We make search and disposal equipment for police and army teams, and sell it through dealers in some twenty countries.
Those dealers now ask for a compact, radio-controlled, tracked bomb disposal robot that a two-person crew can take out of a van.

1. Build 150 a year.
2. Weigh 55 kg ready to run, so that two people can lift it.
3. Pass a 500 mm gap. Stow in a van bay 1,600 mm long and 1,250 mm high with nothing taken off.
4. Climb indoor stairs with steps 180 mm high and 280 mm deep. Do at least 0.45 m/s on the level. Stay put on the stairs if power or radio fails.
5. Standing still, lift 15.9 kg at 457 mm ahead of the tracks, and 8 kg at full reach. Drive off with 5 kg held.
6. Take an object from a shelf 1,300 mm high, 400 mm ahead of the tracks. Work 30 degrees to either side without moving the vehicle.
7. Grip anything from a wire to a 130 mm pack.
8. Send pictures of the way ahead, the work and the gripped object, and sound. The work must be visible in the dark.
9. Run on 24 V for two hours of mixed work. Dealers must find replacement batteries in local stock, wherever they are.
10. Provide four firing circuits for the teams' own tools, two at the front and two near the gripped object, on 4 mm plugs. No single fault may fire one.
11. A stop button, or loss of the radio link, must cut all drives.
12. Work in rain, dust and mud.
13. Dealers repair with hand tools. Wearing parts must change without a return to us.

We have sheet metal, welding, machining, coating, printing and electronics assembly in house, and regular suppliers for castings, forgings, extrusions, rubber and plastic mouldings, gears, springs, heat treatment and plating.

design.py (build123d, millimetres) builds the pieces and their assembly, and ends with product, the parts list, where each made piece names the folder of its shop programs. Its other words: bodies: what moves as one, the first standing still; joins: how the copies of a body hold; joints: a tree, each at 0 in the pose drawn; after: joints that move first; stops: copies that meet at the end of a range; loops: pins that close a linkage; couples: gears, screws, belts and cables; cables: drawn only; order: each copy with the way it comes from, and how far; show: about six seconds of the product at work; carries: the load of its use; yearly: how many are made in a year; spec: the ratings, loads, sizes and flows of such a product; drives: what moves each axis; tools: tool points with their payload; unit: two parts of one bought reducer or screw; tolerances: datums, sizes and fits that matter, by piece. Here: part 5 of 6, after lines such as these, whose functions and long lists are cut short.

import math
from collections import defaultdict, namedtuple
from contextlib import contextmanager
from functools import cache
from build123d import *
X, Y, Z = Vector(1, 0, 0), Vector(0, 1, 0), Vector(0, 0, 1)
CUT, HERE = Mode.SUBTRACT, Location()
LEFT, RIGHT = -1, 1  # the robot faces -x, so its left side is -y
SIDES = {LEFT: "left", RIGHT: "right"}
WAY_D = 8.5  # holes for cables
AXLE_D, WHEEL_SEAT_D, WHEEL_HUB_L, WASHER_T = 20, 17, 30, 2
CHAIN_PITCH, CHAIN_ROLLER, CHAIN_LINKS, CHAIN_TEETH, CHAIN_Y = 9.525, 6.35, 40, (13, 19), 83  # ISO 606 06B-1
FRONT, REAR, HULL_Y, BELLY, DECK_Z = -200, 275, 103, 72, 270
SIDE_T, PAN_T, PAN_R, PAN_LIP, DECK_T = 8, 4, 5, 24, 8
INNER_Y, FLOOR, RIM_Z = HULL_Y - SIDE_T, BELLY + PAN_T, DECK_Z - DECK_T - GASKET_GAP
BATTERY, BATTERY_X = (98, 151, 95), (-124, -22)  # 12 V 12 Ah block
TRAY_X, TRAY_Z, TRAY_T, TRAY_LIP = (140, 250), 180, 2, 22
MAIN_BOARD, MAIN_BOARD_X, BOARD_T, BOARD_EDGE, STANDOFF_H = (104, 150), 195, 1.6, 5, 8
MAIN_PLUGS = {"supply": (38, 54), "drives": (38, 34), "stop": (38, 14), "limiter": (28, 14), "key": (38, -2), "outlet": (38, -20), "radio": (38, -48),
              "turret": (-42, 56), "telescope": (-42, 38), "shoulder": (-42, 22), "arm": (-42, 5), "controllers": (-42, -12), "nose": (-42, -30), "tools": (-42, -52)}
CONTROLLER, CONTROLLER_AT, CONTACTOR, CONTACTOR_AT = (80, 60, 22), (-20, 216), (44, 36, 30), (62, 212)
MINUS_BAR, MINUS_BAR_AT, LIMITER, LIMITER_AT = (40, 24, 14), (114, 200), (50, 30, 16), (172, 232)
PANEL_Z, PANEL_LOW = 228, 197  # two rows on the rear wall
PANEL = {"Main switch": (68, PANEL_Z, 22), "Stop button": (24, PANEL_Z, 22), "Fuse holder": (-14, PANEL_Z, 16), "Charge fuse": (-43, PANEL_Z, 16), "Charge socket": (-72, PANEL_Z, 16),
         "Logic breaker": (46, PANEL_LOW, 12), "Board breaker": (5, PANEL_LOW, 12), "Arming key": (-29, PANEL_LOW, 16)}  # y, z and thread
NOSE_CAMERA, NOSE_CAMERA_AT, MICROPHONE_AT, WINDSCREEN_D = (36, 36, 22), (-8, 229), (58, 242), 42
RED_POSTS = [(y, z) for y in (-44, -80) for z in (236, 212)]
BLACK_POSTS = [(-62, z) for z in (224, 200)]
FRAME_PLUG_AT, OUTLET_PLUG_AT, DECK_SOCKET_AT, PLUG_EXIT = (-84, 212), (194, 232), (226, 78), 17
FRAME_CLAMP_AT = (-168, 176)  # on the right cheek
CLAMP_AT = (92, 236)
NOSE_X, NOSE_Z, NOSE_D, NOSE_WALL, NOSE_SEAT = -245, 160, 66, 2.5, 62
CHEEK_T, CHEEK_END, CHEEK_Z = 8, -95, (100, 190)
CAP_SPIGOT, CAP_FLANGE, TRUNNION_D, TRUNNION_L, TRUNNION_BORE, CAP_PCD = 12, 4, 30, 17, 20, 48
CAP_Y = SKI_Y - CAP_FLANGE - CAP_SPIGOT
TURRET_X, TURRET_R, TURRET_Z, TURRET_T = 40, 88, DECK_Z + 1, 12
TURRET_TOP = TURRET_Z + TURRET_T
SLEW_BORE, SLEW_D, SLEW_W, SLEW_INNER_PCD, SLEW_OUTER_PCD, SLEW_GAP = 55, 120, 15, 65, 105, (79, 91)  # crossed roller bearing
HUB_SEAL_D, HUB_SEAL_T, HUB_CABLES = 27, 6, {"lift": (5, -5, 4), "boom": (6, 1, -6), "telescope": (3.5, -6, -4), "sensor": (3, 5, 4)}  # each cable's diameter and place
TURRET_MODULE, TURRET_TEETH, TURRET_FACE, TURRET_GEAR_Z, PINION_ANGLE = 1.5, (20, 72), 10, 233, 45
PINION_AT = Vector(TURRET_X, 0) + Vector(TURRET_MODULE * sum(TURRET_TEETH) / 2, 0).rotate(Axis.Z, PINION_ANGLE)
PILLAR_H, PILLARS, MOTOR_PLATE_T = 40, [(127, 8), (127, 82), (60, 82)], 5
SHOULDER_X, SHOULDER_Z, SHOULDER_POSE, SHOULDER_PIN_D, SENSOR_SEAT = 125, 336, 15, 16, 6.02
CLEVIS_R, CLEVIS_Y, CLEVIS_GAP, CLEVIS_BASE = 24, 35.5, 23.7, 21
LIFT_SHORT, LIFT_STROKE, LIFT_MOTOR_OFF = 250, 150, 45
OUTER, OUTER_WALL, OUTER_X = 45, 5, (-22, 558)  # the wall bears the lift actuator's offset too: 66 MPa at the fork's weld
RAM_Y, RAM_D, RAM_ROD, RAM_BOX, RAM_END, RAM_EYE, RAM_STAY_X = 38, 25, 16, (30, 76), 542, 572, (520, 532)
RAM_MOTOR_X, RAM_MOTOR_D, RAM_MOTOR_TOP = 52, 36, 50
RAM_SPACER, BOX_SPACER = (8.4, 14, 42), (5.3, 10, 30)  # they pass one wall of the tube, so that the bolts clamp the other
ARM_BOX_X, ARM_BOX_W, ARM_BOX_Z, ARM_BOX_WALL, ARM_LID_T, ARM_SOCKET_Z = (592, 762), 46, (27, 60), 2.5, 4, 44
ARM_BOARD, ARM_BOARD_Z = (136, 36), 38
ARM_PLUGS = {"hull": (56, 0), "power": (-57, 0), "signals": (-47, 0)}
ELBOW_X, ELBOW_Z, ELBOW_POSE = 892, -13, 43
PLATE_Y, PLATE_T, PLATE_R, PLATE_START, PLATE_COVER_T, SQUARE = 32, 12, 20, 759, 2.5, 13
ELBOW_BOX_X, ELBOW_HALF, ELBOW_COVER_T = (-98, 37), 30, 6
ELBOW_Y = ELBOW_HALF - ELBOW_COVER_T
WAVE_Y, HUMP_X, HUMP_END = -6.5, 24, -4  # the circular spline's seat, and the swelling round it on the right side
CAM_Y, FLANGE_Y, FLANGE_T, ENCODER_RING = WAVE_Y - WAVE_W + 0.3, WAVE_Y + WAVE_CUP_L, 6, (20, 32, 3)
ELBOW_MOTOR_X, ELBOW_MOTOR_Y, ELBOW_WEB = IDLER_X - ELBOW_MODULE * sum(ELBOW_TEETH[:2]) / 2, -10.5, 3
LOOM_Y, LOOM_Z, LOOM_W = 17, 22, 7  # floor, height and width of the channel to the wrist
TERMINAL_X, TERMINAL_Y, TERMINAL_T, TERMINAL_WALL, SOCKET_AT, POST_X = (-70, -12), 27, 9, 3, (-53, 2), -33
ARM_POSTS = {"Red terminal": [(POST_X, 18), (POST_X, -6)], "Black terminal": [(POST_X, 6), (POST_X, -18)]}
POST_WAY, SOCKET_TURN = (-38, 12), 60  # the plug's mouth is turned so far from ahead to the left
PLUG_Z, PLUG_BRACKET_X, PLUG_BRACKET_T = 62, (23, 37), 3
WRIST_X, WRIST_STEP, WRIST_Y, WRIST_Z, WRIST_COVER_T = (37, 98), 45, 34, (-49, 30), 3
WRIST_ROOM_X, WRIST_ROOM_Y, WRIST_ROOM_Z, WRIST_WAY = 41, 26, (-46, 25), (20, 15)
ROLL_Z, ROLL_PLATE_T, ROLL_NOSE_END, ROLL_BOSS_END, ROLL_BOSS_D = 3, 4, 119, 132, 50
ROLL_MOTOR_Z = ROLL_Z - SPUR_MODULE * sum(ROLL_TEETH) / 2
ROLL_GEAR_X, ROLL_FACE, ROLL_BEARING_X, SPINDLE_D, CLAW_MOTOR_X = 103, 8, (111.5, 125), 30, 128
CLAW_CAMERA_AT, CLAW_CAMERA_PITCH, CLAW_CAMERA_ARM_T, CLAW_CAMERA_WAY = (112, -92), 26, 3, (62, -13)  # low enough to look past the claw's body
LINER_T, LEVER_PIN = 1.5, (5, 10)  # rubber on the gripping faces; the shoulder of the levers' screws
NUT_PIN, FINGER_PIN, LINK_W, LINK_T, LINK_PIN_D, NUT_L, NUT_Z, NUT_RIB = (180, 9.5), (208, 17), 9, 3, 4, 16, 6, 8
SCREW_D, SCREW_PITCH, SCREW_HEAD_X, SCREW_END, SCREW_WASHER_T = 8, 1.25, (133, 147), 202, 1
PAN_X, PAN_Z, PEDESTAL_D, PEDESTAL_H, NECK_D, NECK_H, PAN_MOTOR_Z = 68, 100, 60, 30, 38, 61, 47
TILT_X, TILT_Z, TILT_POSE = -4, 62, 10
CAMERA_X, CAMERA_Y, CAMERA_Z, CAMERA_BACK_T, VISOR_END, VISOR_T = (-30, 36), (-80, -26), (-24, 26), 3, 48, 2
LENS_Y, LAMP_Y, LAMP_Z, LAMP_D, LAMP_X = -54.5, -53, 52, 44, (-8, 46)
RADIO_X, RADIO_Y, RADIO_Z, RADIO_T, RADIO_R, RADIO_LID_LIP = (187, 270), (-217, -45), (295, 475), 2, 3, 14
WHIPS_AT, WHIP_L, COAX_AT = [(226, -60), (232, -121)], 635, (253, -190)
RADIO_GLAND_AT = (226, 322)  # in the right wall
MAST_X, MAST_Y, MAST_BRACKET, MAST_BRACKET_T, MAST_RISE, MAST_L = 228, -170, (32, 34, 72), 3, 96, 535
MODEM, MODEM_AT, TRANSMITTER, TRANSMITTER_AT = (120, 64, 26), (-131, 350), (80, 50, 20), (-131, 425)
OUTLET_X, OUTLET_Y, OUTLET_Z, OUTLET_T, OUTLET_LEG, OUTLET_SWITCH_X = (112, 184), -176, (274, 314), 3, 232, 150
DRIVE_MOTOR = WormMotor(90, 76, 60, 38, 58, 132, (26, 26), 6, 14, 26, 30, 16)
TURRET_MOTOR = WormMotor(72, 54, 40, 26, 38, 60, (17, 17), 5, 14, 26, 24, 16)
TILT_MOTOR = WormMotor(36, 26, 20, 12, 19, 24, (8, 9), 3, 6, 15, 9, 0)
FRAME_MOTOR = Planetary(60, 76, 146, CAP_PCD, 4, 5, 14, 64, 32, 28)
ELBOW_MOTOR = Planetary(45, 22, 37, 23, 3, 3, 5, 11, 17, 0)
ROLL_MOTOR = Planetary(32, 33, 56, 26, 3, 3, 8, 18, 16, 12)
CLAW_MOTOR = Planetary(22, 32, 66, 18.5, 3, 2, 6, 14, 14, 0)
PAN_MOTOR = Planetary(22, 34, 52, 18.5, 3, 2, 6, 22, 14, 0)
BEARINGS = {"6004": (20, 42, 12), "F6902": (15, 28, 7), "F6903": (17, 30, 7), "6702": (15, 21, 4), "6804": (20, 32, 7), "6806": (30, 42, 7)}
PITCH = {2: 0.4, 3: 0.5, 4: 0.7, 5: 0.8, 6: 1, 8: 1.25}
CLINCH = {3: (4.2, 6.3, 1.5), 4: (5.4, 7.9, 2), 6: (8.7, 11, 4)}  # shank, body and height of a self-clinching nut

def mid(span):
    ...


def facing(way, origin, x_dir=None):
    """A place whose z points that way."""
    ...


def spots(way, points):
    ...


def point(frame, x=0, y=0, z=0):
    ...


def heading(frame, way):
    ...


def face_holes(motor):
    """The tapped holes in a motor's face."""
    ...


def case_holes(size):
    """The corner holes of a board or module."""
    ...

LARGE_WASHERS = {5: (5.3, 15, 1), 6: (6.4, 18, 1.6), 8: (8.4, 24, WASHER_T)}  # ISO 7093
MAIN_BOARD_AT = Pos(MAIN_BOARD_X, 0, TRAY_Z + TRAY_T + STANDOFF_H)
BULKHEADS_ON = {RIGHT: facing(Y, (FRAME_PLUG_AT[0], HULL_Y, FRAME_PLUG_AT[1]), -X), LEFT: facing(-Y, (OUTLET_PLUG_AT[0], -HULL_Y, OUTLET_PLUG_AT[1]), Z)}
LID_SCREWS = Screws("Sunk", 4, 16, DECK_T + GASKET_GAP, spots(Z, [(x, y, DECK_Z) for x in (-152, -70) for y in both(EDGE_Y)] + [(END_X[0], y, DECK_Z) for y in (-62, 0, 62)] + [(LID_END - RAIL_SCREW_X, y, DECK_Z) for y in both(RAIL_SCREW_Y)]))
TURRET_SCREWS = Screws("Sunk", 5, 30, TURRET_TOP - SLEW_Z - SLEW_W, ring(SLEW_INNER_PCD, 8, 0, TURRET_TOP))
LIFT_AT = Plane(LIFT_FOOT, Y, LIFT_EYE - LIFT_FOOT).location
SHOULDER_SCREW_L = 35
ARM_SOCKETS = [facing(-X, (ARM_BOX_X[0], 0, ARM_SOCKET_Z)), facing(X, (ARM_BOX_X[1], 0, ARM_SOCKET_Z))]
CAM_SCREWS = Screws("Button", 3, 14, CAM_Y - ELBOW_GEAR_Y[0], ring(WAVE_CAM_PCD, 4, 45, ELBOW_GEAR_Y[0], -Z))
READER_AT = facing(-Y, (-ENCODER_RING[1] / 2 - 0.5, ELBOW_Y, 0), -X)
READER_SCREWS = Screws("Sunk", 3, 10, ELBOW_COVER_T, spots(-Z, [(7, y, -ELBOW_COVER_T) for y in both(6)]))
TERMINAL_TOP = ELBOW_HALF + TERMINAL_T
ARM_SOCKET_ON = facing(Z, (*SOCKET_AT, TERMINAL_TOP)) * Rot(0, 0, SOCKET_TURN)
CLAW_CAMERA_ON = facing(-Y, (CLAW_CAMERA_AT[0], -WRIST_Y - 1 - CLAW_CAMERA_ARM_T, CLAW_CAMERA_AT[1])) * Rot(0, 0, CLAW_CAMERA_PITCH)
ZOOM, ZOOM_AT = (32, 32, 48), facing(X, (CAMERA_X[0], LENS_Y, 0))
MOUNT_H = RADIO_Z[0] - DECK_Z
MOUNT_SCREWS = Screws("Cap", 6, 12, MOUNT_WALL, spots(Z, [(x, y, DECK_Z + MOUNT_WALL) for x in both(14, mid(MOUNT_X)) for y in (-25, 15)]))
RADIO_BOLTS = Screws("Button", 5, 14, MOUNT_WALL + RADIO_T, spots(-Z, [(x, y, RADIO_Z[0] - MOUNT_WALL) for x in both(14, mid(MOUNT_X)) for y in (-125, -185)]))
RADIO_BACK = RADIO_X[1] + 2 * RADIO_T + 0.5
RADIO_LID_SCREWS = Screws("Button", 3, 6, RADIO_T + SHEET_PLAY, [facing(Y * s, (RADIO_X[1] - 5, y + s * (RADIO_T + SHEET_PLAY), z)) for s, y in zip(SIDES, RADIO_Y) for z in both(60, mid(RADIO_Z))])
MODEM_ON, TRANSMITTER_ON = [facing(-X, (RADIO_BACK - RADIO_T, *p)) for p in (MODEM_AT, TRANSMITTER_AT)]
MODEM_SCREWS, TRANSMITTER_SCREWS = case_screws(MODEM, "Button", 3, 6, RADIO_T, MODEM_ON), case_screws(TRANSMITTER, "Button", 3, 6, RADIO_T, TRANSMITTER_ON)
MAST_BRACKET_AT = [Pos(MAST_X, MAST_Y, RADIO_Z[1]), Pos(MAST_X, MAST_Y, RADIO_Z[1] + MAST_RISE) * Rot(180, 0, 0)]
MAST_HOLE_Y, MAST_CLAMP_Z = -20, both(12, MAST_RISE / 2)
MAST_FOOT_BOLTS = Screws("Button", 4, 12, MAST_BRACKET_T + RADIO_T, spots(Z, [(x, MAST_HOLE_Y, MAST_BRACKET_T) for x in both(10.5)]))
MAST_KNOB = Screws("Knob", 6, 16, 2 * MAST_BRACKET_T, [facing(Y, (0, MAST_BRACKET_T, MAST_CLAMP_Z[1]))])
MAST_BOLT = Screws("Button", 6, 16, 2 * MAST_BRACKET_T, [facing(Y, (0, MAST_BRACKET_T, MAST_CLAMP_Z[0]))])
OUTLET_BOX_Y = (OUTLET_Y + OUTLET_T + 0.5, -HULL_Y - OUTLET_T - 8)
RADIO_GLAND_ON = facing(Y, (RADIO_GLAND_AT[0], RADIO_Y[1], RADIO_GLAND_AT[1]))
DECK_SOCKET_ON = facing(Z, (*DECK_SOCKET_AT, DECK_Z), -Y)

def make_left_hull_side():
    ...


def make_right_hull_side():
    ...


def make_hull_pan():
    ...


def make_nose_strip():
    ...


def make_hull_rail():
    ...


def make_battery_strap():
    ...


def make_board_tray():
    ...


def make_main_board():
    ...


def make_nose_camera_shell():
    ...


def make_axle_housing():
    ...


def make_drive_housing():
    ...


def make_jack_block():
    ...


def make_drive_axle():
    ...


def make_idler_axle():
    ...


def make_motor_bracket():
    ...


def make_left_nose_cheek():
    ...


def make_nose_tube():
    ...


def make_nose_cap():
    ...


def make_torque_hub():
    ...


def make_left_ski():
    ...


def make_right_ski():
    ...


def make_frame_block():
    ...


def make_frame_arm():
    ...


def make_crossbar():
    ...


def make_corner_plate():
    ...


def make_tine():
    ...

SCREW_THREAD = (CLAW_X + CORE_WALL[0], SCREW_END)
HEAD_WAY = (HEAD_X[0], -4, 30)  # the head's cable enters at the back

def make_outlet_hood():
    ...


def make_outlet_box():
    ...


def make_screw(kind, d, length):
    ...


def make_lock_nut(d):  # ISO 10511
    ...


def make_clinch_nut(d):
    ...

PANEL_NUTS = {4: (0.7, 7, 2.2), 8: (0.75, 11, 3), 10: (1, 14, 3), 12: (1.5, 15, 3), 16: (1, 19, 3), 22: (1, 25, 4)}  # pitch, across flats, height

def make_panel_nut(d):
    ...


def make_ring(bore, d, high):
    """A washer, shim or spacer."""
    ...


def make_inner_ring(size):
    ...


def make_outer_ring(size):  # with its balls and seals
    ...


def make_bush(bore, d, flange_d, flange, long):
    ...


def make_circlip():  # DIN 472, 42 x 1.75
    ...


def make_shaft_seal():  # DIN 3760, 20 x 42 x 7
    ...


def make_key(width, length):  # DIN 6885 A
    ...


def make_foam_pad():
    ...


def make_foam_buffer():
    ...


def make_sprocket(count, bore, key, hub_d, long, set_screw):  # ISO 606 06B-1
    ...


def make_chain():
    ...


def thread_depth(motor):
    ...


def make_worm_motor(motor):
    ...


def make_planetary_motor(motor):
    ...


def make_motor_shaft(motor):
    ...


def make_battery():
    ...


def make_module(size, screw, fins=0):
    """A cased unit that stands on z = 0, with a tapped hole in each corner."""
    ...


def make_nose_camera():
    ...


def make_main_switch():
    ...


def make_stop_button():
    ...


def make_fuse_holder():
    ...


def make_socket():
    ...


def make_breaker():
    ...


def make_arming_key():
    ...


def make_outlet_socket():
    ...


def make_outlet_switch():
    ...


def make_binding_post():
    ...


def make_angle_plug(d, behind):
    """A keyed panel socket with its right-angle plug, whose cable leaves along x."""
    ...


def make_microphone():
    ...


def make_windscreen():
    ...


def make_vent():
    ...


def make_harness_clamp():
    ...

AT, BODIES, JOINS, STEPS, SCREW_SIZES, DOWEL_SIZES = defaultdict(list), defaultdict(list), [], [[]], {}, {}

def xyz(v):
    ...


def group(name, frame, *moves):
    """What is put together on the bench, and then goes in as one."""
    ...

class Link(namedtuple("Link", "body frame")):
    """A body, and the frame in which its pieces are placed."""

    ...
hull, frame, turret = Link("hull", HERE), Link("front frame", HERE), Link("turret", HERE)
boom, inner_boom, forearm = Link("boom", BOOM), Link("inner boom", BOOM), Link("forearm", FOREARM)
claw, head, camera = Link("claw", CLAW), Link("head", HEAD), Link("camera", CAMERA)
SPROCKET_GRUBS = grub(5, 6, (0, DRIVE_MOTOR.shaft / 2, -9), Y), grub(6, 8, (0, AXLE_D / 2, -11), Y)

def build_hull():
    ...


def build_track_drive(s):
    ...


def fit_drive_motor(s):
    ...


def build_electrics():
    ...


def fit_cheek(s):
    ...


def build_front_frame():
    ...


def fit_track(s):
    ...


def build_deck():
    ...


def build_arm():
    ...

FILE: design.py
def build_radio():
    top = RADIO_Z[1]
    with group("radio", HERE, Z * 60):
        box = hull.put("Radio box", Z * 60)
        hull.clinch(RADIO_LID_SCREWS, RADIO_T, box)
        hull.put("Radio mount", -Z * 30)
        hull.bolt(RADIO_BOLTS, MOUNT_H, washer="Large washer", t=LARGE_WASHERS[5][2])
        hull.panel("Cable gland", [RADIO_GLAND_ON], 12, RADIO_T, 16)
        for whip in [hull.at(Pos(*p, top)) for p in WHIPS_AT]:
            whip.unit("Whip base, Whip", whip, "Whip coil", Z * 20)
        hull.nuts("Panel nut M10", [Pos(*p, top - RADIO_T) for p in WHIPS_AT], 14)
        hull.panel("Coax socket", [Pos(*COAX_AT, top)], 8, RADIO_T)
        hull.at(MAST_BRACKET_AT[0]).put("Mast bracket", Z * 20)
        hull.bolt(MAST_FOOT_BOLTS.at(MAST_BRACKET_AT[0]))
        with group("mast", HERE, X * 50):
            hull.at(MAST_BRACKET_AT[1]).put("Mast bracket", Z * 20)
            hull.at(MAST_AT).unit("Mast spring, Mast", hull.at(MAST_AT), "Mast cap", Z * 20)
            hull.nuts("Panel nut M8", [MAST_AT * Pos(0, 0, -MAST_BRACKET_T)], 14)
        for screws in (MAST_BOLT, MAST_KNOB):
            hull.bolt(screws.at(MAST_BRACKET_AT[0]))
        with group("radio lid", HERE, X * 50):
            hull.put("Radio lid", X * 60)
            hull.at(MODEM_ON).put("Modem", Z * 30)
            hull.at(TRANSMITTER_ON).put("Video transmitter", Z * 30)
            hull.screw(MODEM_SCREWS, TRANSMITTER_SCREWS)
        hull.screw(RADIO_LID_SCREWS)
    hull.screw(MOUNT_SCREWS, clear=MOUNT_H)


NUMBER, FINGERS = {LEFT: 1, RIGHT: 2}, {1: "left", -1: "right"}
TILT_TURN = 180 - TILT_POSE
MAST_AT = Pos(MAST_X, MAST_Y - MAST_HOLE_Y, RADIO_Z[1] + MAST_RISE)
BOX_TIES = spots(Y, [(x, ARM_BOX_W / 2, mid(ARM_BOX_Z)) for x in (625, 715)])
TURRET_TIES = [Pos(77, y, TURRET_TOP) * Rot(0, 0, 90) for y in (30, 62)]
BOOM_TIES = spots(-Y, [(x, -OUTER / 2, 0) for x in (88, 280, 440)])
PLATE_TIES = spots(Y, [(x, PLATE_Y + PLATE_T + PLATE_COVER_T, ELBOW_Z) for x in (800, 860)])

build_hull()
for side in SIDES:
    build_track_drive(side)
for side in SIDES:
    fit_drive_motor(side)
build_electrics()
fit_cheek(LEFT)
build_front_frame()
fit_cheek(RIGHT)
build_deck()
for side in SIDES:
    fit_track(side)
hull.put("Lid", Z * 30)
hull.screw(LID_SCREWS)
build_arm()
build_radio()


# ======== The list of pieces
AL, SHEET, STEEL = "aluminium 6061-T6", "aluminium 5052-H32", "steel C45"
BLACK, GREY, BRIGHT = "#23211f paint", "#77777a paint", "aluminium"
WHIP, MAST = "whip antenna 50 ohm with loading coil", "collinear antenna 2.4 GHz on a barrel spring"
PIECES = {}


def made(material, finish, names, **more):
    for name in names.split(", "):
        PIECES[name] = {"folder": name.lower().replace(" ", "_"), "material": material, "finish": finish, **more}


def bought(sold_as, material, finish, parts, **more):
    """A bought part or unit, with the grams of each of its pieces."""
    for name, grams in parts.items():
        PIECES[name] = {"bought": sold_as, "material": material, "finish": finish, "grams": grams, **more}


def threads(d, depth, places=(HERE,), male=False, pitch=None):
    return [{"male": male, "d": d, "pitch": pitch or PITCH[d], "from": xyz(p.position), "to": xyz(point(p, z=-depth))} for p in places]


def panel_part(name, sold_as, finish, grams, d, long):
    bought(sold_as, "plastic" if "plastic" in finish else "brass", finish, {name: grams}, threads=threads(d, long, male=True, pitch=PANEL_NUTS[d][0] if d > 4 else None))


def gear_motor(name, motor, sold_as, finish, grams):
    bought(sold_as, "steel", finish, {name: grams}, threads=threads(motor.thread, thread_depth(motor), face_holes(motor)))
    bought(sold_as, "steel", "steel", {name + " shaft": round(motor.shaft ** 2 * (motor.out + 8) / 160)})


def module(name, size, screw, sold_as, finish, grams):
    bought(sold_as, "aluminium", finish, {name: grams}, threads=threads(screw, 7, spots(-Z, [(*p, 0) for p in case_holes(size)])))


made(SHEET, BLACK, "Hull pan, Left hull side, Right hull side, Hull rail, Battery strap")
made(AL, BLACK, "Deck, Lid, Left nose cheek, Right nose cheek, Axle housing, Drive housing, Jack block, Skid post, Turret plate, Shoulder clevis, Lift foot, Roll motor plate, Pedestal")
made(SHEET, GREY, "Radio box, Radio lid")
made(SHEET, BRIGHT, "Board tray, Motor bracket, Tine, Tine stay, Plug bracket, Mast bracket, Outlet hood, Nose strip")
made(AL, BRIGHT, "Nose camera shell, Nose tube, Nose cap, Left ski, Right ski, Frame block, Frame arm, Corner plate, Turret hub, Turret motor plate, Radio mount")
made(AL, BRIGHT, "Outer boom, Inner boom, Boom plug, Boom saddle, Lift fork, Ram stay, Elbow block, Elbow plate, Elbow plate cover")
made(AL, BRIGHT, "Elbow housing, Elbow lid, Elbow cover, Wrist housing, Wrist cover, Roll nose, Claw camera arm, Claw hub, Claw core, Claw plate")
made(AL, BRIGHT, "Pan hub, Head housing, Head plate, Camera shell, Camera back, Visor")
made("aluminium 6063-T6", BRIGHT, "Crossbar")
made("aluminium 7075-T6", BRIGHT, "Finger, Finger lever")
made(STEEL, "zinc steel", "Drive axle, Idler axle, Shoulder pin")
made(STEEL, "steel", "Turret gear, Turret pinion, Elbow gear, Elbow pinion, Roll pinion, Roll spindle, Flexspline clamp")
made("alloy steel 42CrMo4", "steel", "Elbow shaft")
made("alloy steel 42CrMo4", "zinc steel", "Torque hub")
made("stainless steel 304", "stainless steel", "Claw link, Pad shim")
made("stainless steel 303", "stainless steel", "Claw screw", threads=threads(SCREW_D, SCREW_END - SCREW_THREAD[0], [Pos(0, 0, SCREW_END)], True))
made("phosphor bronze", "bronze", "Elbow idler")
made("phosphor bronze", "bronze", "Claw nut", threads=threads(SCREW_D, NUT_L, [facing(X, (NUT_PIN[0] + NUT_L / 2, 0, 0))]))
made("acetal (POM)", "black plastic", "Track skid, Slide pad, Terminal plate")
made("PA12", "black plastic", "Turret hood, Arm box, Arm box lid, Outlet box")
made("rubber NR", "#2e2a25 rubber", "Track")
made("rubber EPDM", "black rubber", "Hull gasket, Harness seal, Boom wiper")
made("FR4", "green plastic", "Main board, Arm board")

STANDARD = {"Cap": "ISO4762", "Button": "ISO7380", "Sunk": "ISO10642", "Set": "ISO4026", "Hex": "ISO4017", "Tapping": "TAPPING"}
for name, (kind, d, length) in SCREW_SIZES.items():
    if kind in STANDARD:
        PIECES[name] = {"bought": f"{STANDARD[kind]} {name.split()[-1]}"}
    elif kind == "Fitted":
        bought(f"shoulder screw {LEVER_PIN[0]} x {LEVER_PIN[1]}, M{d}", "steel", "stainless steel", {name: 4}, threads=threads(d, length - LEVER_PIN[1], [Pos(0, 0, -LEVER_PIN[1])], True))
    else:
        sold_as = {"Thumb": "knurled thumb screw", "Knob": "star knob with stud", "Lever": "clamping lever with stud"}[kind]
        bought(f"{sold_as} M{d} x {length}", "steel", "stainless steel" if kind == "Thumb" else "black plastic", {name: 22}, threads=threads(d, length, male=True))
for name, (d, length) in DOWEL_SIZES.items():
    bought(f"hardened dowel pin ISO 8734 {d} x {length}", "steel", "steel", {name: round(d ** 2 * length / 162, 1)})
for d in (4, 5, 6, 8):
    PIECES[f"Lock nut M{d}"] = {"bought": f"ISO10511 M{d}"}
for d, (pitch, wide, high) in PANEL_NUTS.items():
    bought(f"panel nut M{d} x {pitch}", "brass", "nickel", {f"Panel nut M{d}": round((0.87 * wide ** 2 - 0.79 * d ** 2) * high / 118, 1)}, threads=threads(d, high, [Pos(0, 0, high)], pitch=pitch))
for size, (d, outside, wide) in BEARINGS.items():
    grams = (outside ** 2 - d ** 2) * wide / 240
    sold_as = f"flanged ball bearing {size}-2RS" if size[0] == "F" else {"6806": "ball bearing 6806-2RS", "6702": "ball bearing 6702-ZZ"}.get(size, "BEARING " + size)
    bought(sold_as, "steel", "steel", {f"Outer ring {size}": round(0.7 * grams), f"Inner ring {size}": round(0.3 * grams)})
PIECES.update({name: {"bought": sold_as} for name, sold_as in {"Wing nut M6": "DIN315 M6", "Wave washer M6": "DIN137 M6", "Cable gland": "GLAND M12", "Standoff": "STANDOFF M3x10", "Link pin clip": "DIN6799 3.2", "Finger pivot clip": "DIN6799 5"}.items()})
for d in CLINCH:
    PIECES[f"Clinch nut M{d}"] = {"bought": f"CLINCH M{d}"}
for d, (bore, wide, t) in LARGE_WASHERS.items():
    bought(f"large washer ISO 7093 M{d}", "steel", "zinc steel", {f"Large washer M{d}": round((wide ** 2 - bore ** 2) * t / 162, 1)})
for wide, long in ((5, 22), (6, 16)):
    bought(f"parallel key DIN 6885 A {wide} x {wide} x {long}", "steel", "steel", {f"Key {wide}x{long}": round(wide ** 2 * long / 135, 1)})

gear_motor("Drive motor", DRIVE_MOTOR, "worm gear motor 24 V 200 W, 66 rpm, 18 N m, with encoder and a flat spring brake that holds 20 N m at the output", "black paint", 3150)
gear_motor("Frame motor", FRAME_MOTOR, "planetary gear motor 24 V 30 W, 1500:1, 60 N m, with encoder, and a brake and slip clutch that hold 80 N m", "steel", 1700)
gear_motor("Turret motor", TURRET_MOTOR, "worm gear motor 24 V 30 W, 6 rpm, 14 N m, self-locking, with a slip clutch of 20 N m and a 360-degree Hall angle sensor on its output", "steel", 720)
gear_motor("Elbow motor", ELBOW_MOTOR, "flat brushless motor 24 V 50 W, 0.14 N m, with RS-485 driver, encoder input and spring brake of 0.3 N m", "steel", 230)
gear_motor("Roll motor", ROLL_MOTOR, "flat brushless gear motor 24 V 15 W, 15 rpm, 6 N m, with RS-485 driver and a spring brake that holds 9 N m", "steel", 220)
gear_motor("Claw motor", CLAW_MOTOR, "planetary gear motor 24 V 20 W, 60 rpm, 2 N m", "steel", 130)
gear_motor("Pan motor", PAN_MOTOR, "planetary gear motor 24 V 3 W, 5 rpm, 1.5 N m, with a slip clutch and a 360-degree Hall angle sensor on its output", "steel", 90)
gear_motor("Tilt motor", TILT_MOTOR, "worm gear motor 24 V 3 W, 5 rpm, 1 N m, with a slip clutch and a 360-degree Hall angle sensor on its output", "steel", 75)
bought("strain wave reducer, high-torque cup component set 20, 160 to 1, 52 N m, with rigid wave generator of bore 21 M7", "steel", "steel", {"Circular spline": 100, "Flexspline": 45, "Wave generator": 70})
PIECES["Wave generator"]["threads"] = threads(3, WAVE_Y - CAM_Y, CAM_SCREWS.down(CAM_SCREWS.grip))
bought("magnetic encoder ring and reader 32, bore 20, absolute", "steel", "black plastic", {"Encoder ring": 10, "Encoder reader": 3})
PIECES["Encoder reader"]["threads"] = threads(3, 6, READER_SCREWS.down(READER_SCREWS.grip))
bought("electric linear actuator 24 V 150 W, 6000 N, 8 mm/s, stroke 150, with brake, end switches and hand override", "aluminium", BLACK, {"Lift actuator": 2100, "Lift rod": 500})
bought("electric linear actuator 24 V 40 W, 1000 N, 15 mm/s, stroke 300, with brake, end switches and potentiometer", "aluminium", BRIGHT, {"Telescope actuator": 620, "Telescope motor": 180, "Telescope rod": 300})
PIECES["Lift rod"]["finish"] = PIECES["Telescope rod"]["finish"] = "stainless steel"
PIECES["Telescope motor"]["finish"] = BLACK
bought("bolted crossed roller bearing 55 x 120 x 15", "steel", "steel", {"Slewing ring": 700, "Slewing ring inner": 300})
PIECES["Slewing ring inner"]["threads"] = threads(5, SLEW_W, TURRET_SCREWS.down(TURRET_SCREWS.grip))
bought("thrust ball bearing F8-16M, 8 x 16 x 5", "steel", "steel", {"Thrust bearing": 3, "Thrust bearing seat": 1})
bought("capsule slip ring 12.5 mm, 6 ways of 2 A", "plastic", "black plastic", {"Slip ring": 8, "Slip ring rotor": 2})
bought("sealed potentiometer 5k with flange, 6 mm shaft", "plastic", "black plastic", {"Angle sensor": 22, "Angle sensor shaft": 4})
bought("pneumatic wheel 220 x 62 with split rim and keyed hub, bore 17", "aluminium", "#d9d2bd paint", {"Wheel rim": 330})
bought("pneumatic wheel 220 x 62 with split rim and keyed hub, bore 17", "rubber", "#26231f rubber", {"Tyre": 560})
bought("sprocket 06B-1, 13 teeth, bore 14 with keyway", "steel", "steel", {"Motor sprocket": 80}, threads=threads(5, 7, SPROCKET_GRUBS[0].down(-1)))
bought("sprocket 06B-1, 19 teeth, bore 20 with keyway", "steel", "steel", {"Axle sprocket": 190}, threads=threads(6, 10, SPROCKET_GRUBS[1].down(-2)))
bought("roller chain 06B-1, simplex, 40 pitches", "steel", "blackened steel", {"Chain": 155})
bought("bore circlip DIN 472 42 x 1.75", "spring steel", "blackened steel", {"Circlip": 5}, flexible=True)
bought("shaft seal DIN 3760 A 20 x 42 x 7", "rubber NBR", "black rubber", {"Shaft seal": 12})
bought("shaft seal DIN 3760 A 75 x 90 x 8", "rubber NBR", "black rubber", {"Turret seal": 22})
bought("endless woven aramid belt 75 x 1.5, rubberised, 300 N/mm", "fabric", "#2e2a25 rubber", {"Track carcass": 160})
bought("self-adhesive polyurethane pad 24 x 30 x 4", "rubber", "black rubber", {"Tine shoe": 3})
bought("self-adhesive nitrile strip 27 x 1.5, 60 Shore A", "rubber NBR", "black rubber", {"Finger liner": 5})
bought("thrust washer 8 x 16 x 1", "bronze", "bronze", {"Thrust washer": 1.3})
bought("flanged plain bush 30 x 34 x 9, flange 42, plastic", "plastic", "black plastic", {"Nose bush": 4})  # both bushes are sold over size for an H7 seat
bought("flanged composite bush 16 x 18 x 12, flange 24", "steel", "bronze", {"Shoulder bush": 7})
for d in (15, 17):
    bought(f"shim ring DIN 988 {d} x {d + 4} x 0.5", "steel", "steel", {f"Elbow shim {d}": 0.4})
bought("spacer ring 15 x 17 x 3", "steel", "steel", {"Elbow spacer": 1.2})
for name, (bore, d, long) in (("Ram spacer", RAM_SPACER), ("Box spacer", BOX_SPACER)):
    bought(f"spacer sleeve {bore} x {d} x {long}", "aluminium", BRIGHT, {name: round((d ** 2 - bore ** 2) * long / 470, 1)})
bought("shoulder screw ISO 7379 10 x 35, M8", "steel", "blackened steel", {"Shoulder screw": 35}, threads=threads(8, 13, [Pos(0, 0, -SHOULDER_SCREW_L)], True))
bought("clevis pin 4 x 20 with groove, hardened stainless steel", "steel", "stainless steel", {"Link pin": 2})
bought("clevis pin 6 x 63 with groove, hardened stainless steel", "steel", "stainless steel", {"Finger pivot": 14})
bought("hexagon standoff M5 x 40", "steel", "zinc steel", {"Pillar": 22}, threads=threads(5, 12, [Pos(0, 0, PILLAR_H), facing(-Z, (0, 0, 0))]))
bought("sealed lead-acid battery 12 V 12 Ah", "plastic", "black plastic", {"Battery": 3700})
bought("self-adhesive foam strip 25 x 14, 80 long", "foam", "black rubber", {"Foam pad": 4})
bought("self-adhesive foam strip 50 x 6, 80 long", "foam", "black rubber", {"Foam buffer": 3})
module("Motor controller", CONTROLLER, 4, "dual motor controller 24 V 2 x 30 A, with encoder inputs and brake outputs", "blackened steel", 160)
module("Contactor", CONTACTOR, 4, "contactor 24 V coil, 60 A", "black plastic", 110)
module("Minus bar", MINUS_BAR, 4, "insulated bus bar, 6 screws, 100 A", "black plastic", 35)
module("Firing resistor", LIMITER, 4, "wirewound resistor 10 ohm 50 W in an aluminium case", "aluminium", 35)
module("Modem", MODEM, 3, "weatherproof radio data modem 12 V 5 W, with two switched outputs that drop when the link is lost", BRIGHT, 220)
module("Video transmitter", TRANSMITTER, 3, "weatherproof video and sound transmitter 12 V 6 W", BRIGHT, 120)
module("Zoom camera", ZOOM, 3, "zoom camera block 12 V 3 W", "black plastic", 90)
bought("colour camera module 12 V 1 W", "plastic", "black plastic", {"Nose camera": 15})
bought("claw camera 12 V 1 W with two LEDs", "aluminium", BLACK, {"Claw camera": 30})
for name, material, finish, grams in (("Lamp", "aluminium", "chrome", 112), ("Lamp glass", "glass", "clear", 4)):
    bought("LED spot lamp 12 V 6 W on a swivel foot with clamping knob", material, finish, {name: grams})
panel_part("Main switch", "rotary battery switch 24 V 100 A", "red plastic", 70, 22, 38)
panel_part("Stop button", "emergency stop button 22 mm, two break contacts 24 V 6 A", "red plastic", 50, 22, 38)
panel_part("Fuse holder", "panel fuse holder with fuse 32 V 40 A", "black plastic", 25, 16, 38)
panel_part("Charge fuse", "panel fuse holder with fuse 32 V 5 A", "black plastic", 25, 16, 38)
panel_part("Vent", "membrane vent M12 x 1.5", "black plastic", 2, 12, SIDE_T)
panel_part("Charge socket", "circular panel socket 16 mm, 2 poles, 24 V 7 A", "nickel", 14, 16, 14)
panel_part("Logic breaker", "push-to-reset breaker 32 V 5 A", "black plastic", 12, 12, 20)
panel_part("Board breaker", "push-to-reset breaker 32 V 15 A", "black plastic", 12, 12, 20)
panel_part("Arming key", "key switch 16 mm, 24 V 3 A, the key comes out only when off", "nickel", 30, 16, 21)
panel_part("Outlet switch", "toggle switch 24 V 10 A with long lever", "nickel", 22, 12, 16)
bought("circular flange socket 16 mm, 2 poles, 24 V 7 A", "brass", "nickel", {"Outlet socket": 18})
for colour in ("red", "black"):
    panel_part(f"{colour.title()} post", f"insulated binding post 4 mm, 15 A, {colour}", f"{colour} plastic", 8, 8, 14)
    panel_part(f"{colour.title()} terminal", f"small binding post 4 mm with M4 stud, 6 A, {colour}", f"{colour} plastic", 5, 4, 7)
panel_part("Head plug", "circular connector 22 mm, 12 poles, with its plug", "nickel", 45, 22, 8)
panel_part("Arm socket", "circular connector 22 mm, 26 poles of 5 A, with its right-angle plug", "black plastic", 35, 22, 12)
panel_part("Harness socket", "circular connector 16 mm, 12 poles of 3 A, with its right-angle plug", "black plastic", 18, 16, 12)
panel_part("Bulkhead plug", "circular connector M12, 8 poles, 6 A, with its right-angle plug", "black plastic", 14, 12, SIDE_T)
panel_part("Coax socket", "coaxial bulkhead socket 50 ohm, with its plug", "nickel", 12, 8, 8)
panel_part("Microphone", "electret microphone 5 V on a stalk", "black plastic", 12, 8, 12)
panel_part("Whip base", WHIP, "black plastic", 30, 10, 9)
panel_part("Mast spring", MAST, "stainless steel", 120, 8, 14)
bought("foam windscreen 42", "foam", "#c8743a plastic", {"Windscreen": 2})
bought(WHIP, "stainless steel", "blackened steel", {"Whip": 28})
bought(WHIP, "plastic", "black plastic", {"Whip coil": 8})
bought(MAST, "plastic", "#8a8684 plastic", {"Mast": 150})
bought(MAST, "rubber", "black rubber", {"Mast cap": 5})
bought("adhesive cable tie mount 16 x 16 with its tie", "nylon", "white plastic", {"Tie mount": 1, "Wide tie mount": 1})
for name, d, long in (("Camera grommet", WAY_D, 3), ("Head grommet", WAY_D, 6), ("Wrist grommet", WAY_D, 4), ("Elbow grommet", WAY_D, 8)):
    bought(f"sleeve grommet {d} x {long}", "rubber EPDM", "black rubber", {name: 1})
bought("cable saddle clamp 5 mm", "nylon", "white plastic", {"Harness clamp": 3})

# ======== Cables
CABLES = []


def cable(d, *stretches, finish="black rubber"):
    """Each stretch is a link and its points; a point is (x, y, z) or (x, y, z, direction)."""
    run = [(link.body, point(link.frame, *p[:3]), p[3:] and heading(link.frame, p[3])) for link, *points in stretches for p in points]
    through = []
    for k, (body, here, way) in enumerate(run):
        way = way or sum(((b[1] - a[1]).normalized() for a, b in zip(run[max(k - 1, 0):k + 1], run[max(k, 1):k + 2])), Vector())
        through.append([body, xyz(here), xyz(way.normalized())])
    CABLES.append({"d": d, "finish": finish, "through": through})


def plug(name, along=0, way=Z):
    """A pole of one of the main board's plugs."""
    x, y = MAIN_PLUGS[name]
    return MAIN_BOARD_X + x, y + along, MAIN_BOARD_AT.position.Z + BOARD_T + 10, way


def through_hub(name, *rest):
    """Up the turret's hub, through its seal and out of the hood."""
    _, x, y = HUB_CABLES[name]
    return (hull, (TURRET_X + x, y, TURRET_GEAR_Z + 6, Z)), (turret, (TURRET_X + x, y, TURRET_Z + 3, Z), *rest)


def tie(place, way, d=6):
    return *point(place, z=d / 2 + 1.8), way


def leaves(place, d, sense=1):
    """The mouth of a right-angle plug."""
    return *point(place, d / 2 + 5, 0, PLUG_EXIT), heading(place, X) * sense


def lug(name, dy, dz, way):
    """A terminal behind a part of the rear wall's upper row."""
    return LUG_X, PANEL[name][0] + dy, PANEL_Z + dz, way


def low_lug(name, dy, way):
    """A terminal on top of a part of the lower row."""
    y, z, d = PANEL[name]
    return REAR - 17, y + dy, z + d / 2 - 0.3, way


def bar(dx, dz, way):
    return MINUS_BAR_AT[0] + dx, MINUS_BAR[2] - INNER_Y, MINUS_BAR_AT[1] + dz, way


RED = "red rubber"
TAB_Z, LUG_X, BOX_Y, COIL_Y = FLOOR + BATTERY[2] + 5, REAR - 38, INNER_Y - CONTROLLER[2], CONTACTOR[2] - INNER_Y
MINUS, PLUS = (BATTERY_X[0] - 30, 62, TAB_Z, Z), (BATTERY_X[1] + 30, 62, TAB_Z, Z)
cable(4, (hull, (BATTERY_X[0] + 30, 62, TAB_Z, Z), (mid(BATTERY_X), 62, TAB_Z + 20), (BATTERY_X[1] - 30, 62, TAB_Z, -Z)), finish=RED)
cable(4, (hull, PLUS, (16, 36, 200), (45, -22, 222), (120, -26, 226), lug("Fuse holder", 0, -3, X)), finish=RED)
cable(4, (hull, lug("Fuse holder", 4, 4, -X), (205, 27, 244), lug("Main switch", -5, 5, X)), finish=RED)
cable(4, (hull, lug("Main switch", 4, 4, -X), (190, 45, 252), (150, -45, 246), (115, -78, 228), (84, -80, 224, -X)), finish=RED)
cable(4, (hull, (40, -84, 220, -X), (20, -84, 220, -X)), finish=RED)
cable(4, (hull, (48, COIL_Y, 204, Y), (36, -20, 204), (40, 55, 206), (20, 82, 206, -X)), finish=RED)
cable(4, (hull, (84, -74, 216, X), (140, -64, 222), (215, -6, 220), (244, 3, 218), low_lug("Board breaker", -2, -Z)), finish=RED)
cable(4, (hull, MINUS, (-130, 56, 200), (-70, 24, 202), (14, -34, 196), (56, -50, 174), (102, -58, 176), bar(-6, -6, -Y)))
cable(4, (hull, bar(-14, -6, Y), (88, -64, 184), (56, -72, 184), (36, -83, 192), (20, -84, 194, -X)))
cable(4, (hull, bar(2, -6, Y), (116, -56, 178), (92, -34, 172), (52, 0, 176), (42, 56, 190), (20, 84, 194, -X)))
for s in SIDES:
    cable(6, (hull, (-34 + 7 * s, -BOX_Y, 200, Y), (-22 + 9 * s, -46 + 3 * s, 198), (6 + 9 * s, -34 + 11 * s, 194), (32, s * 24 - 6, 190), (52, s * 30, 166, -Z)))
    cable(3, (hull, plug("controllers", 2 * s), (132, -14 + 2 * s, 226), *([(100, -52, 226), (40, -56, 226), (8, -BOX_Y, 226, -Y)] if s == LEFT else [(100, -10, 224), (66, -14, 222), (10, -12, 220), (-6, 36, 224), (-6, BOX_Y, 224, Y)])))
cable(2.5, (hull, lug("Main switch", -3, -6, -X), (227, 57, 222), (236, 49, 220), (250, 48, 215), low_lug("Logic breaker", 2, -Z)), finish=RED)
cable(2, (hull, low_lug("Logic breaker", -2, Z), (245, 49, 213), plug("supply", 2, -Z)), finish=RED)
cable(2.5, (hull, low_lug("Board breaker", 2, Z), (246, 20, 212), plug("drives", 2, -Z)), finish=RED)
for name, dx in (("supply", 8), ("drives", 14)):
    cable(2.5, (hull, bar(dx, 6, Y), (128 + dx, -54, 216), (208, MAIN_PLUGS[name][1] - 14, 218), plug(name, -2, -Z)))
cable(2.5, (hull, lug("Stop button", 0, -4, -X), (226, 20, 216), plug("stop", 2, -Z)))
cable(2.5, (hull, plug("stop", -2), (205, -16, 216), (135, -70, 216), (100, -76, 216), (84, -76, 210, -X)))
cable(2.5, (hull, plug("limiter"), (208, 30, 228), (182, 56, 230), (LIMITER_AT[0], INNER_Y - LIMITER[2], LIMITER_AT[1], Y)))
cable(2.5, (hull, low_lug("Arming key", 0, Z), (246, -18, 215), plug("key", 0, -Z)))
cable(2.5, (hull, (REAR - 14, PANEL["Charge socket"][0] + 3, PANEL_Z, -X), (242, -66, 240), (224, -52, 244), lug("Charge fuse", -3, 4, X)), finish=RED)
cable(2.5, (hull, lug("Charge fuse", 3, 0, -X), (222, -28, 232), lug("Fuse holder", -3, 4, X)), finish=RED)
cable(2.5, (hull, (REAR - 14, PANEL["Charge socket"][0] - 3, PANEL_Z, -X), (215, -72, 216), (150, -66, 208), bar(14, -4, -Y)))
cable(4, (hull, plug("turret"), (140, 53, 214, -X), (PINION_AT.X + TURRET_MOTOR.width / 2, 48, 209, -X)))
cable(5, (frame, (NOSE_X, FRAME_MOTOR.length - CAP_Y, NOSE_Z, Y)), (hull, (NOSE_X, 110, NOSE_Z, Y), (-235, 130, 164, X * 3 + Y * 2 + Z), (-212, 132, 171, X * 4 + Z - Y), *[(FRAME_CLAMP_AT[0] + dx, HULL_Y + CHEEK_T + 3, FRAME_CLAMP_AT[1], X) for dx in (-7, 7)], (-136, 123, 194), leaves(BULKHEADS_ON[RIGHT], 12, -1)))
cable(5, (hull, (FRAME_PLUG_AT[0], INNER_Y, FRAME_PLUG_AT[1], -Y), (-60, 78, FRAME_PLUG_AT[1], X)))
cable(4, (hull, plug("outlet"), (214, -48, 228), (OUTLET_PLUG_AT[0], -INNER_Y, OUTLET_PLUG_AT[1], -Y)))
cable(4, (hull, leaves(BULKHEADS_ON[LEFT], 12), (192, -132, 274), (OUTLET_X[1] - 8, mid(OUTLET_BOX_Y), 292, -X), (OUTLET_SWITCH_X + 3, mid(OUTLET_BOX_Y), OUTLET_Z[1] - 16, Z - X * 2)))
cable(3, (hull, (OUTLET_SWITCH_X - 3, mid(OUTLET_BOX_Y), OUTLET_Z[1] - 16, -Z - X), (OUTLET_X[0] + 16, mid(OUTLET_BOX_Y), 292, -X)))
cable(4, (hull, (OUTLET_X[0] - 5, mid(OUTLET_BOX_Y), 292, -X), (82, -138, 286), (66, -118, 258), (CLAMP_AT[0] - 7, -HULL_Y - 3, CLAMP_AT[1], X), (CLAMP_AT[0] + 12, -HULL_Y - 3, CLAMP_AT[1], X)))
# The nose's leads keep to the walls, clear of the batteries' hatch
for (y, z), start, along in ((NOSE_CAMERA_AT, FRONT, -2), (MICROPHONE_AT, FRONT + 12, 2)):
    cable(3, (hull, (start, y, z, X), (-179, y - 10, z - 8), (-182, y - 26, z - 28), (-184, -46, 186 - along, -Y), (-184, -72, 184 - along, -Y), (-168, -90, 178 - along, X), (84, -90, 178 - along, X), (130, -58, 196 - along), (142, -40 + along, 220), plug("nose", along, -Z)))
cable(4, (hull, plug("tools"), (140, -58, 215, -X * 2 - Y), (120, -70, 198), (84, -84, 180, -X), (-120, -86, 184, -X), (-152, -87, 204, Z - X)))
for y, z in RED_POSTS + BLACK_POSTS:
    cable(1.6, (hull, (-152, -87, 204, Z - X), (-174, -86, z + 3), (-179, y - 5, z + 1), (FRONT + 14, y, z, -X)), finish=RED if (y, z) in RED_POSTS else "black rubber")

# Through the turret: lift actuator, telescope actuator, shoulder sensor and the boom's harness
cable(HUB_CABLES["lift"][0], (hull, (-26, BOX_Y, 200, -Y), (0, 26, 206)), *through_hub("lift", (50, 6, 296), (72, 10, 289), *[tie(place, Y) for place in TURRET_TIES], (70, 88, 290), (48, 99, 292)), (Link("lift actuator", LIFT_AT), (LIFT_MOTOR_OFF, 0, 16, Z)))

cable(HUB_CABLES["boom"][0], (hull, plug("arm"), (128, -8, 228), (96, -16, 221), (62, -12, 220)), *through_hub("boom", (58, -6, 298), (81, 20, 299, Y), (92, 56, 314), (122, 70, 338)),
      (boom, (24, -60, 26), (56, -37, 8), *[tie(p, X) for p in BOOM_TIES[:2]], (335, -28, 18), (385, -28, 18), tie(BOOM_TIES[2], X), (486, -30, -50), (520, -6, -190), (572, 34, -190)),
      (inner_boom, (596, 58, -60), (596, 52, 10), *[tie(p, X) for p in BOX_TIES], (760, 31, ARM_SOCKET_Z, X), leaves(ARM_SOCKETS[1], 16, -1)), finish="#5a554c rubber")
cable(HUB_CABLES["telescope"][0], (hull, plug("telescope"), (144, 8, 232), (130, -12, 236), (104, -24, 229), (60, -22, 216)), *through_hub("telescope", (52, -12, 292), (80, 4, 287), (84, 19, 290), (96, 46, 300), (150, 46, 340)), (boom, (-20, -10, 50), (8, 30, 48), (RAM_MOTOR_X - RAM_MOTOR_D / 2 + 1.5, RAM_Y + 3, 34, X)))
cable(HUB_CABLES["sensor"][0], (hull, plug("shoulder"), (138, 0, 230), (104, -6, 226), (70, -4, 225)), *through_hub("sensor", (58, 2, 288), (77, 8, 292), (79, 24, 293, Y), (86, 34, 305), (94, 10, 310), (95, -30, 312), (100, -45, 326), (SHOULDER_X - 13.5, -CLEVIS_Y - 10, SHOULDER_Z, X)))

# Arm box, forearm and head
for name, (x, _) in ARM_PLUGS.items():
    way, y = math.copysign(1, -x), {"hull": 0, "power": -3, "signals": 3}[name]
    tail = ARM_BOX_X[x > 0] + 12 * way
    cable(2.5, (inner_boom, (tail, y, ARM_SOCKET_Z + 5, X * way + Z), (mid(ARM_BOX_X) + x, y, ARM_BOARD_Z + 11, X * way - Z * 2)))
cable(8, (inner_boom, leaves(ARM_SOCKETS[0], 22), (606, 42, 40, X), (680, 42, 26), (750, 50, 0), *[tie(p, X, 8) for p in PLATE_TIES]),
      (forearm, (39, 52, 33), (38, 64, 61), (7, 81, 77), (-24, 72, 74), leaves(ARM_SOCKET_ON, 22, -1)), finish="#5a554c rubber")
SOCKET_FOOT, POST_FOOT = (SOCKET_AT[0] + 3, SOCKET_AT[1] + 2, TERMINAL_TOP - 12, -Z), ELBOW_HALF + 1.2
cable(2, (forearm, SOCKET_FOOT, (-42, 6, 14), (-41, 9, 5), (ELBOW_MOTOR_X + ELBOW_MOTOR.d / 2, 12, 0, -X)))
cable(1.5, (forearm, (*point(READER_AT, 14, 0, 3), -X), (ELBOW_MOTOR_X + ELBOW_MOTOR.d / 2, ELBOW_Y - 3, 0, -X)))
RISER = [SOCKET_FOOT, (-44.5, 8, 15), (*POST_WAY, 22, Z), (*POST_WAY, 27, Z)]
for name, places in ARM_POSTS.items():
    for x, y in places:
        cable(1.2, (forearm, *RISER, (POST_WAY[0] - 1, POST_WAY[1] + math.copysign(4, y - POST_WAY[1]), POST_FOOT + 1.3), (x - 1.5, y, POST_FOOT + 0.3)), finish=RED if "Red" in name else "black rubber")
PLUG_TAIL, PLUG_FRONT = (PLUG_BRACKET_X[0] - 38, 0, PLUG_Z, -X), (PLUG_BRACKET_X[0] + 8, 0, PLUG_Z, -X)
cable(1.6, (forearm, *RISER, (POST_X + 1, POST_WAY[1], ELBOW_HALF + 2.2, X)))
cable(3.5, (forearm, (POST_X + 1, POST_WAY[1], ELBOW_HALF + 2.2, X), (TERMINAL_X[1], POST_WAY[1], ELBOW_HALF + 2.5, X), (12, 22, 40), (30, 26, 58), (42, 14, 67), PLUG_FRONT), finish="#b9b4a8 rubber")
for (dy, dz), rest in zip(((1.2, -1.2), (-1.2, -1.2), (1.2, 1.2), (-1.2, 1.2)), (
        [(54, 22, 0), (62, 22, -20), (70, ROLL_MOTOR.d / 2, ROLL_MOTOR_Z, -Y)],
        [(50, 17, 10), (53, 6.25, ROLL_Z, -Y)],
        [(58, 12, 17), (PAN_X, 0, WRIST_Z[1] + PAN_MOTOR_Z - PAN_MOTOR.length, Z)],
        [(52, 6, 16), (57, -18, 10), (61, -21, -26), (*CLAW_CAMERA_WAY, WRIST_ROOM_Z[0], -Z), (*CLAW_CAMERA_WAY, WRIST_Z[0] - 2, -Z), (68, -34, -84), (*point(CLAW_CAMERA_ON, -14, 3.5, 14), heading(CLAW_CAMERA_ON, X))])):
    y = WRIST_WAY[0] + dy + 0.2
    cable(2, (forearm, SOCKET_FOOT, (-47, 12 + dy, 17), (-35, y, LOOM_Z - 4 + dz), (-12, y, LOOM_Z + dz, X), (8, y, LOOM_Z + dz, X), (WRIST_X[0], y, WRIST_WAY[1] + dz, X), (WRIST_ROOM_X + 1, y, WRIST_WAY[1] + dz, X), *rest))
cable(1, (claw, (CLAW_MOTOR_X - CLAW_MOTOR.length - 3, 0, 2.5, Z), (CLAW_MOTOR_X - CLAW_MOTOR.length, 0, 6, X)))
cable(3, (forearm, PLUG_TAIL, (-26, -12, 66), (-12, -34, 62), (24, -46, 60), (26, -70, 72), (-8, -56, 98)), (head, (-88, -16, 26), (*HEAD_WAY, X), (-40, -6, 28), (TILT_X - 9.5, -9, 26, X)))
cable(3.5, (forearm, PLUG_TAIL, (-29, -14, 63), (-12, -40, 55), (34, -54, 50), (32, -88, 60), (-4, -86, 104)), (camera, (-66, LENS_Y, -14), (CAMERA_X[0] - CAMERA_BACK_T, LENS_Y, 0, X), (CAMERA_X[0], LENS_Y, 0, X)))
cable(2.5, (camera, (CAMERA_X[0], LENS_Y, 2, -X), (-54, LENS_Y, 26), (-40, LAMP_Y, LAMP_Z - 2), (-23, LAMP_Y, LAMP_Z, X)))

# Radio
MODEM_X, TRANSMITTER_X = [RADIO_BACK - RADIO_T - size[2] for size in (MODEM, TRANSMITTER)]
cable(4, (hull, plug("radio"), (212, -30, 232), (210, 40, 238), (218, 70, 240), (*DECK_SOCKET_AT, DECK_Z - 12, Z)))
cable(5, (hull, leaves(DECK_SOCKET_ON, 16), (RADIO_GLAND_AT[0], 28, 305), *[(*point(RADIO_GLAND_ON, z=z), -Y) for z in (22, -8)], (224, -84, 330), (MODEM_X, MODEM_AT[0] + 24, MODEM_AT[1] - 10, X)))
cable(3.5, (hull, (MODEM_X, MODEM_AT[0] + 24, MODEM_AT[1] + 18, -X), (228, MODEM_AT[0] + 24, 394), (TRANSMITTER_X, TRANSMITTER_AT[0] + 24, TRANSMITTER_AT[1] - 8, X)))
for (x, y), low, unit, size, aside in ((WHIPS_AT[0], 9, MODEM_AT, MODEM, 40), (WHIPS_AT[1], 9, MODEM_AT, MODEM, 0), (COAX_AT, 8, TRANSMITTER_AT, TRANSMITTER, -24)):
    cable(3, (hull, (RADIO_BACK - RADIO_T - size[2], unit[0] + aside, unit[1] + 14, -X), (x - 12, y, 446), (x, y, RADIO_Z[1] - low, Z)))
cable(3, (hull, (*COAX_AT, RADIO_Z[1] + 19, Z), (268, -206, 512), (272, -198, 546), (262, -166, 542), (246, -152, 532), (*tuple(MAST_AT.position)[:2], MAST_AT.position.Z - 14, Z)), finish="#8a7250 rubber")


if __name__ == "__main__":
    assembly = Compound(children=[
        AT["Hull pan"][0] * make_hull_pan(),  # Hull pan-1
        AT["Left hull side"][0] * make_left_hull_side(),  # Left hull side-1
        AT["Right hull side"][0] * make_right_hull_side(),  # Right hull side-1
        AT["Hull rail"][0] * make_hull_rail(),  # Hull rail-1
        *[at * piece for piece in [make_vent()] for at in AT["Vent"]],  # Vent
        AT["Nose camera"][0] * make_nose_camera(),  # Nose camera-1
        AT["Nose camera shell"][0] * make_nose_camera_shell(),  # Nose camera shell-1
        *[at * piece for piece in [make_screw("Cap", 3, 10)] for at in AT["Cap screw M3x10"]],  # Cap screw M3x10
        AT["Microphone"][0] * make_microphone(),  # Microphone-1
        *[at * piece for piece in [make_panel_nut(8)] for at in AT["Panel nut M8"]],  # Panel nut M8
        *[at * piece for piece in [make_binding_post()] for at in AT["Red post"]],  # Red post
        *[at * piece for piece in [make_binding_post()] for at in AT["Black post"]],  # Black post
        AT["Windscreen"][0] * make_windscreen(),  # Windscreen-1
        AT["Nose strip"][0] * make_nose_strip(),  # Nose strip-1
        *[at * piece for piece in [make_screw("Button", 4, 8)] for at in AT["Button screw M4x8"]],  # Button screw M4x8
        *[at * piece for piece in [make_angle_plug(12, SIDE_T)] for at in AT["Bulkhead plug"]],  # Bulkhead plug
        *[at * piece for piece in [make_harness_clamp()] for at in AT["Harness clamp"]],  # Harness clamp
        *[at * piece for piece in [make_screw("Button", 4, 10)] for at in AT["Button screw M4x10"]],  # Button screw M4x10
        *[at * piece for piece in [make_drive_housing()] for at in AT["Drive housing"]],  # Drive housing
        *[at * piece for piece in [make_drive_axle()] for at in AT["Drive axle"]],  # Drive axle
        *[at * piece for piece in [make_outer_ring("6004")] for at in AT["Outer ring 6004"]],  # Outer ring 6004
        *[at * piece for piece in [make_inner_ring("6004")] for at in AT["Inner ring 6004"]],  # Inner ring 6004
        *[at * piece for piece in [make_circlip()] for at in AT["Circlip"]],  # Circlip
        *[at * piece for piece in [make_shaft_seal()] for at in AT["Shaft seal"]],  # Shaft seal
        *[at * piece for piece in [make_screw("Cap", 6, 14)] for at in AT["Cap screw M6x14"]],  # Cap screw M6x14
        *[at * piece for piece in [make_key(6, 16)] for at in AT["Key 6x16"]],  # Key 6x16
        *[at * piece for piece in [make_sprocket(CHAIN_TEETH[1], AXLE_D, 6, 40, 20, SPROCKET_GRUBS[1])] for at in AT["Axle sprocket"]],  # Axle sprocket
        *[at * piece for piece in [make_screw("Set", 6, 8)] for at in AT["Set screw M6x8"]],  # Set screw M6x8
        *[at * piece for piece in [make_motor_bracket()] for at in AT["Motor bracket"]],  # Motor bracket
        *[at * piece for piece in [make_clinch_nut(6)] for at in AT["Clinch nut M6"]],  # Clinch nut M6
        *[at * piece for piece in [make_worm_motor(DRIVE_MOTOR)] for at in AT["Drive motor"]],  # Drive motor
        *[at * piece for piece in [make_motor_shaft(DRIVE_MOTOR)] for at in AT["Drive motor shaft"]],  # Drive motor shaft
        *[at * piece for piece in [make_screw("Cap", 6, 12)] for at in AT["Cap screw M6x12"]],  # Cap screw M6x12
        *[at * piece for piece in [make_sprocket(CHAIN_TEETH[0], DRIVE_MOTOR.shaft, 5, 28, 16, SPROCKET_GRUBS[0])] for at in AT["Motor sprocket"]],  # Motor sprocket
        *[at * piece for piece in [make_screw("Set", 5, 6)] for at in AT["Set screw M5x6"]],  # Set screw M5x6
        *[at * piece for piece in [make_ring(*LARGE_WASHERS[6])] for at in AT["Large washer M6"]],  # Large washer M6
        *[at * piece for piece in [make_screw("Button", 6, 14)] for at in AT["Button screw M6x14"]],  # Button screw M6x14
        *[at * piece for piece in [make_chain()] for at in AT["Chain"]],  # Chain
        *[at * piece for piece in [make_battery()] for at in AT["Battery"]],  # Battery
        AT["Foam buffer"][0] * make_foam_buffer(),  # Foam buffer-1
        *[at * piece for piece in [make_battery_strap()] for at in AT["Battery strap"]],  # Battery strap
        *[at * piece for piece in [make_foam_pad()] for at in AT["Foam pad"]],  # Foam pad
        *[at * piece for piece in [make_screw("Cap", 4, 6)] for at in AT["Cap screw M4x6"]],  # Cap screw M4x6
        AT["Main switch"][0] * make_main_switch(),  # Main switch-1
        *[at * piece for piece in [make_panel_nut(22)] for at in AT["Panel nut M22"]],  # Panel nut M22
        AT["Stop button"][0] * make_stop_button(),  # Stop button-1
        AT["Fuse holder"][0] * make_fuse_holder(),  # Fuse holder-1
        *[at * piece for piece in [make_panel_nut(16)] for at in AT["Panel nut M16"]],  # Panel nut M16
        AT["Charge fuse"][0] * make_fuse_holder(),  # Charge fuse-1
        AT["Charge socket"][0] * make_socket(),  # Charge socket-1
        AT["Logic breaker"][0] * make_breaker(),  # Logic breaker-1
        *[at * piece for piece in [make_panel_nut(12)] for at in AT["Panel nut M12"]],  # Panel nut M12
        AT["Board breaker"][0] * make_breaker(),  # Board breaker-1
        AT["Arming key"][0] * make_arming_key(),  # Arming key-1
        AT["Board tray"][0] * make_board_tray(),  # Board tray-1
        *[at * piece for piece in [make_clinch_nut(4)] for at in AT["Clinch nut M4"]],  # Clinch nut M4
        *[at * piece for piece in [make_ring(3, CLINCH[3][0], TRAY_T + STANDOFF_H)] for at in AT["Standoff"]],  # Standoff
        AT["Main board"][0] * make_main_board(),  # Main board-1
        *[at * piece for piece in [make_screw("Button", 3, 6)] for at in AT["Button screw M3x6"]],  # Button screw M3x6
        *[at * piece for piece in [make_screw("Sunk", 4, 12)] for at in AT["Sunk screw M4x12"]],  # Sunk screw M4x12
        *[at * piece for piece in [make_module(CONTROLLER, 4, 9)] for at in AT["Motor controller"]],  # Motor controller
        AT["Contactor"][0] * make_module(CONTACTOR, 4),  # Contactor-1
        AT["Minus bar"][0] * make_module(MINUS_BAR, 4),  # Minus bar-1
        AT["Firing resistor"][0] * make_module(LIMITER, 4),  # Firing resistor-1
        AT["Outlet box"][0] * make_outlet_box(),  # Outlet box-1
        AT["Outlet socket"][0] * make_outlet_socket(),  # Outlet socket-1
        *[at * piece for piece in [make_screw("Tapping", 2.9, 9.5)] for at in AT["Tapping screw 2.9x9.5"]],  # Tapping screw 2.9x9.5
        AT["Outlet hood"][0] * make_outlet_hood(),  # Outlet hood-1
        AT["Outlet switch"][0] * make_outlet_switch(),  # Outlet switch-1
        *[at * piece for piece in [make_screw("Button", 5, 10)] for at in AT["Button screw M5x10"]],  # Button screw M5x10
        AT["Left nose cheek"][0] * make_left_nose_cheek(),  # Left nose cheek-1
        *[at * piece for piece in [make_bush(TRUNNION_D, TRUNNION_D + 4, 42, 2, 7)] for at in AT["Nose bush"]],  # Nose bush
        *[at * piece for piece in [make_axle_housing()] for at in AT["Axle housing"]],  # Axle housing
        *[at * piece for piece in [make_idler_axle()] for at in AT["Idler axle"]],  # Idler axle
        AT["Torque hub"][0] * make_torque_hub(),  # Torque hub-1
        *[at * piece for piece in [make_screw("Cap", 5, 14)] for at in AT["Cap screw M5x14"]],  # Cap screw M5x14
        *[at * piece for piece in [make_screw("Hex", 6, 16)] for at in AT["Hex screw M6x16"]],  # Hex screw M6x16
        *[at * piece for piece in [make_jack_block()] for at in AT["Jack block"]],  # Jack block
        *[at * piece for piece in [make_screw("Cap", 5, 16)] for at in AT["Cap screw M5x16"]],  # Cap screw M5x16
        *[at * piece for piece in [make_screw("Set", 5, 35)] for at in AT["Set screw M5x35"]],  # Set screw M5x35
        *[at * piece for piece in [make_lock_nut(5)] for at in AT["Lock nut M5"]],  # Lock nut M5
        *[at * piece for piece in [make_nose_cap()] for at in AT["Nose cap"]],  # Nose cap
        AT["Frame motor"][0] * make_planetary_motor(FRAME_MOTOR),  # Frame motor-1
        AT["Frame motor shaft"][0] * make_motor_shaft(FRAME_MOTOR),  # Frame motor shaft-1
        AT["Nose tube"][0] * make_nose_tube(),  # Nose tube-1
        AT["Left ski"][0] * make_left_ski(),  # Left ski-1
        *[at * piece for piece in [make_frame_block()] for at in AT["Frame block"]],  # Frame block
        *[at * piece for piece in [make_screw("Sunk", 6, 20)] for at in AT["Sunk screw M6x20"]],  # Sunk screw M6x20
        *[at * piece for piece in [make_frame_arm()] for at in AT["Frame arm"]],  # Frame arm
        *[at * piece for piece in [make_screw("Button", 8, 50)] for at in AT["Button screw M8x50"]],  # Button screw M8x50
        *[at * piece for piece in [make_screw("Thumb", 6, 20)] for at in AT["Thumb screw M6x20"]],  # Thumb screw M6x20
        AT["Right ski"][0] * make_right_ski(),  # Right ski-1
        AT["Crossbar"][0] * make_crossbar(),  # Crossbar-1
        *[at * piece for piece in [make_screw("Button", 6, 35)] for at in AT["Button screw M6x35"]],  # Button screw M6x35
        *[at * piece for piece in [make_corner_plate()] for at in AT["Corner plate"]],  # Corner plate
        *[at * piece for piece in [make_screw("Button", 5, 14)] for at in AT["Button screw M5x14"]],  # Button screw M5x14
        *[at * piece for piece in [make_tine()] for at in AT["Tine"]],  # Tine
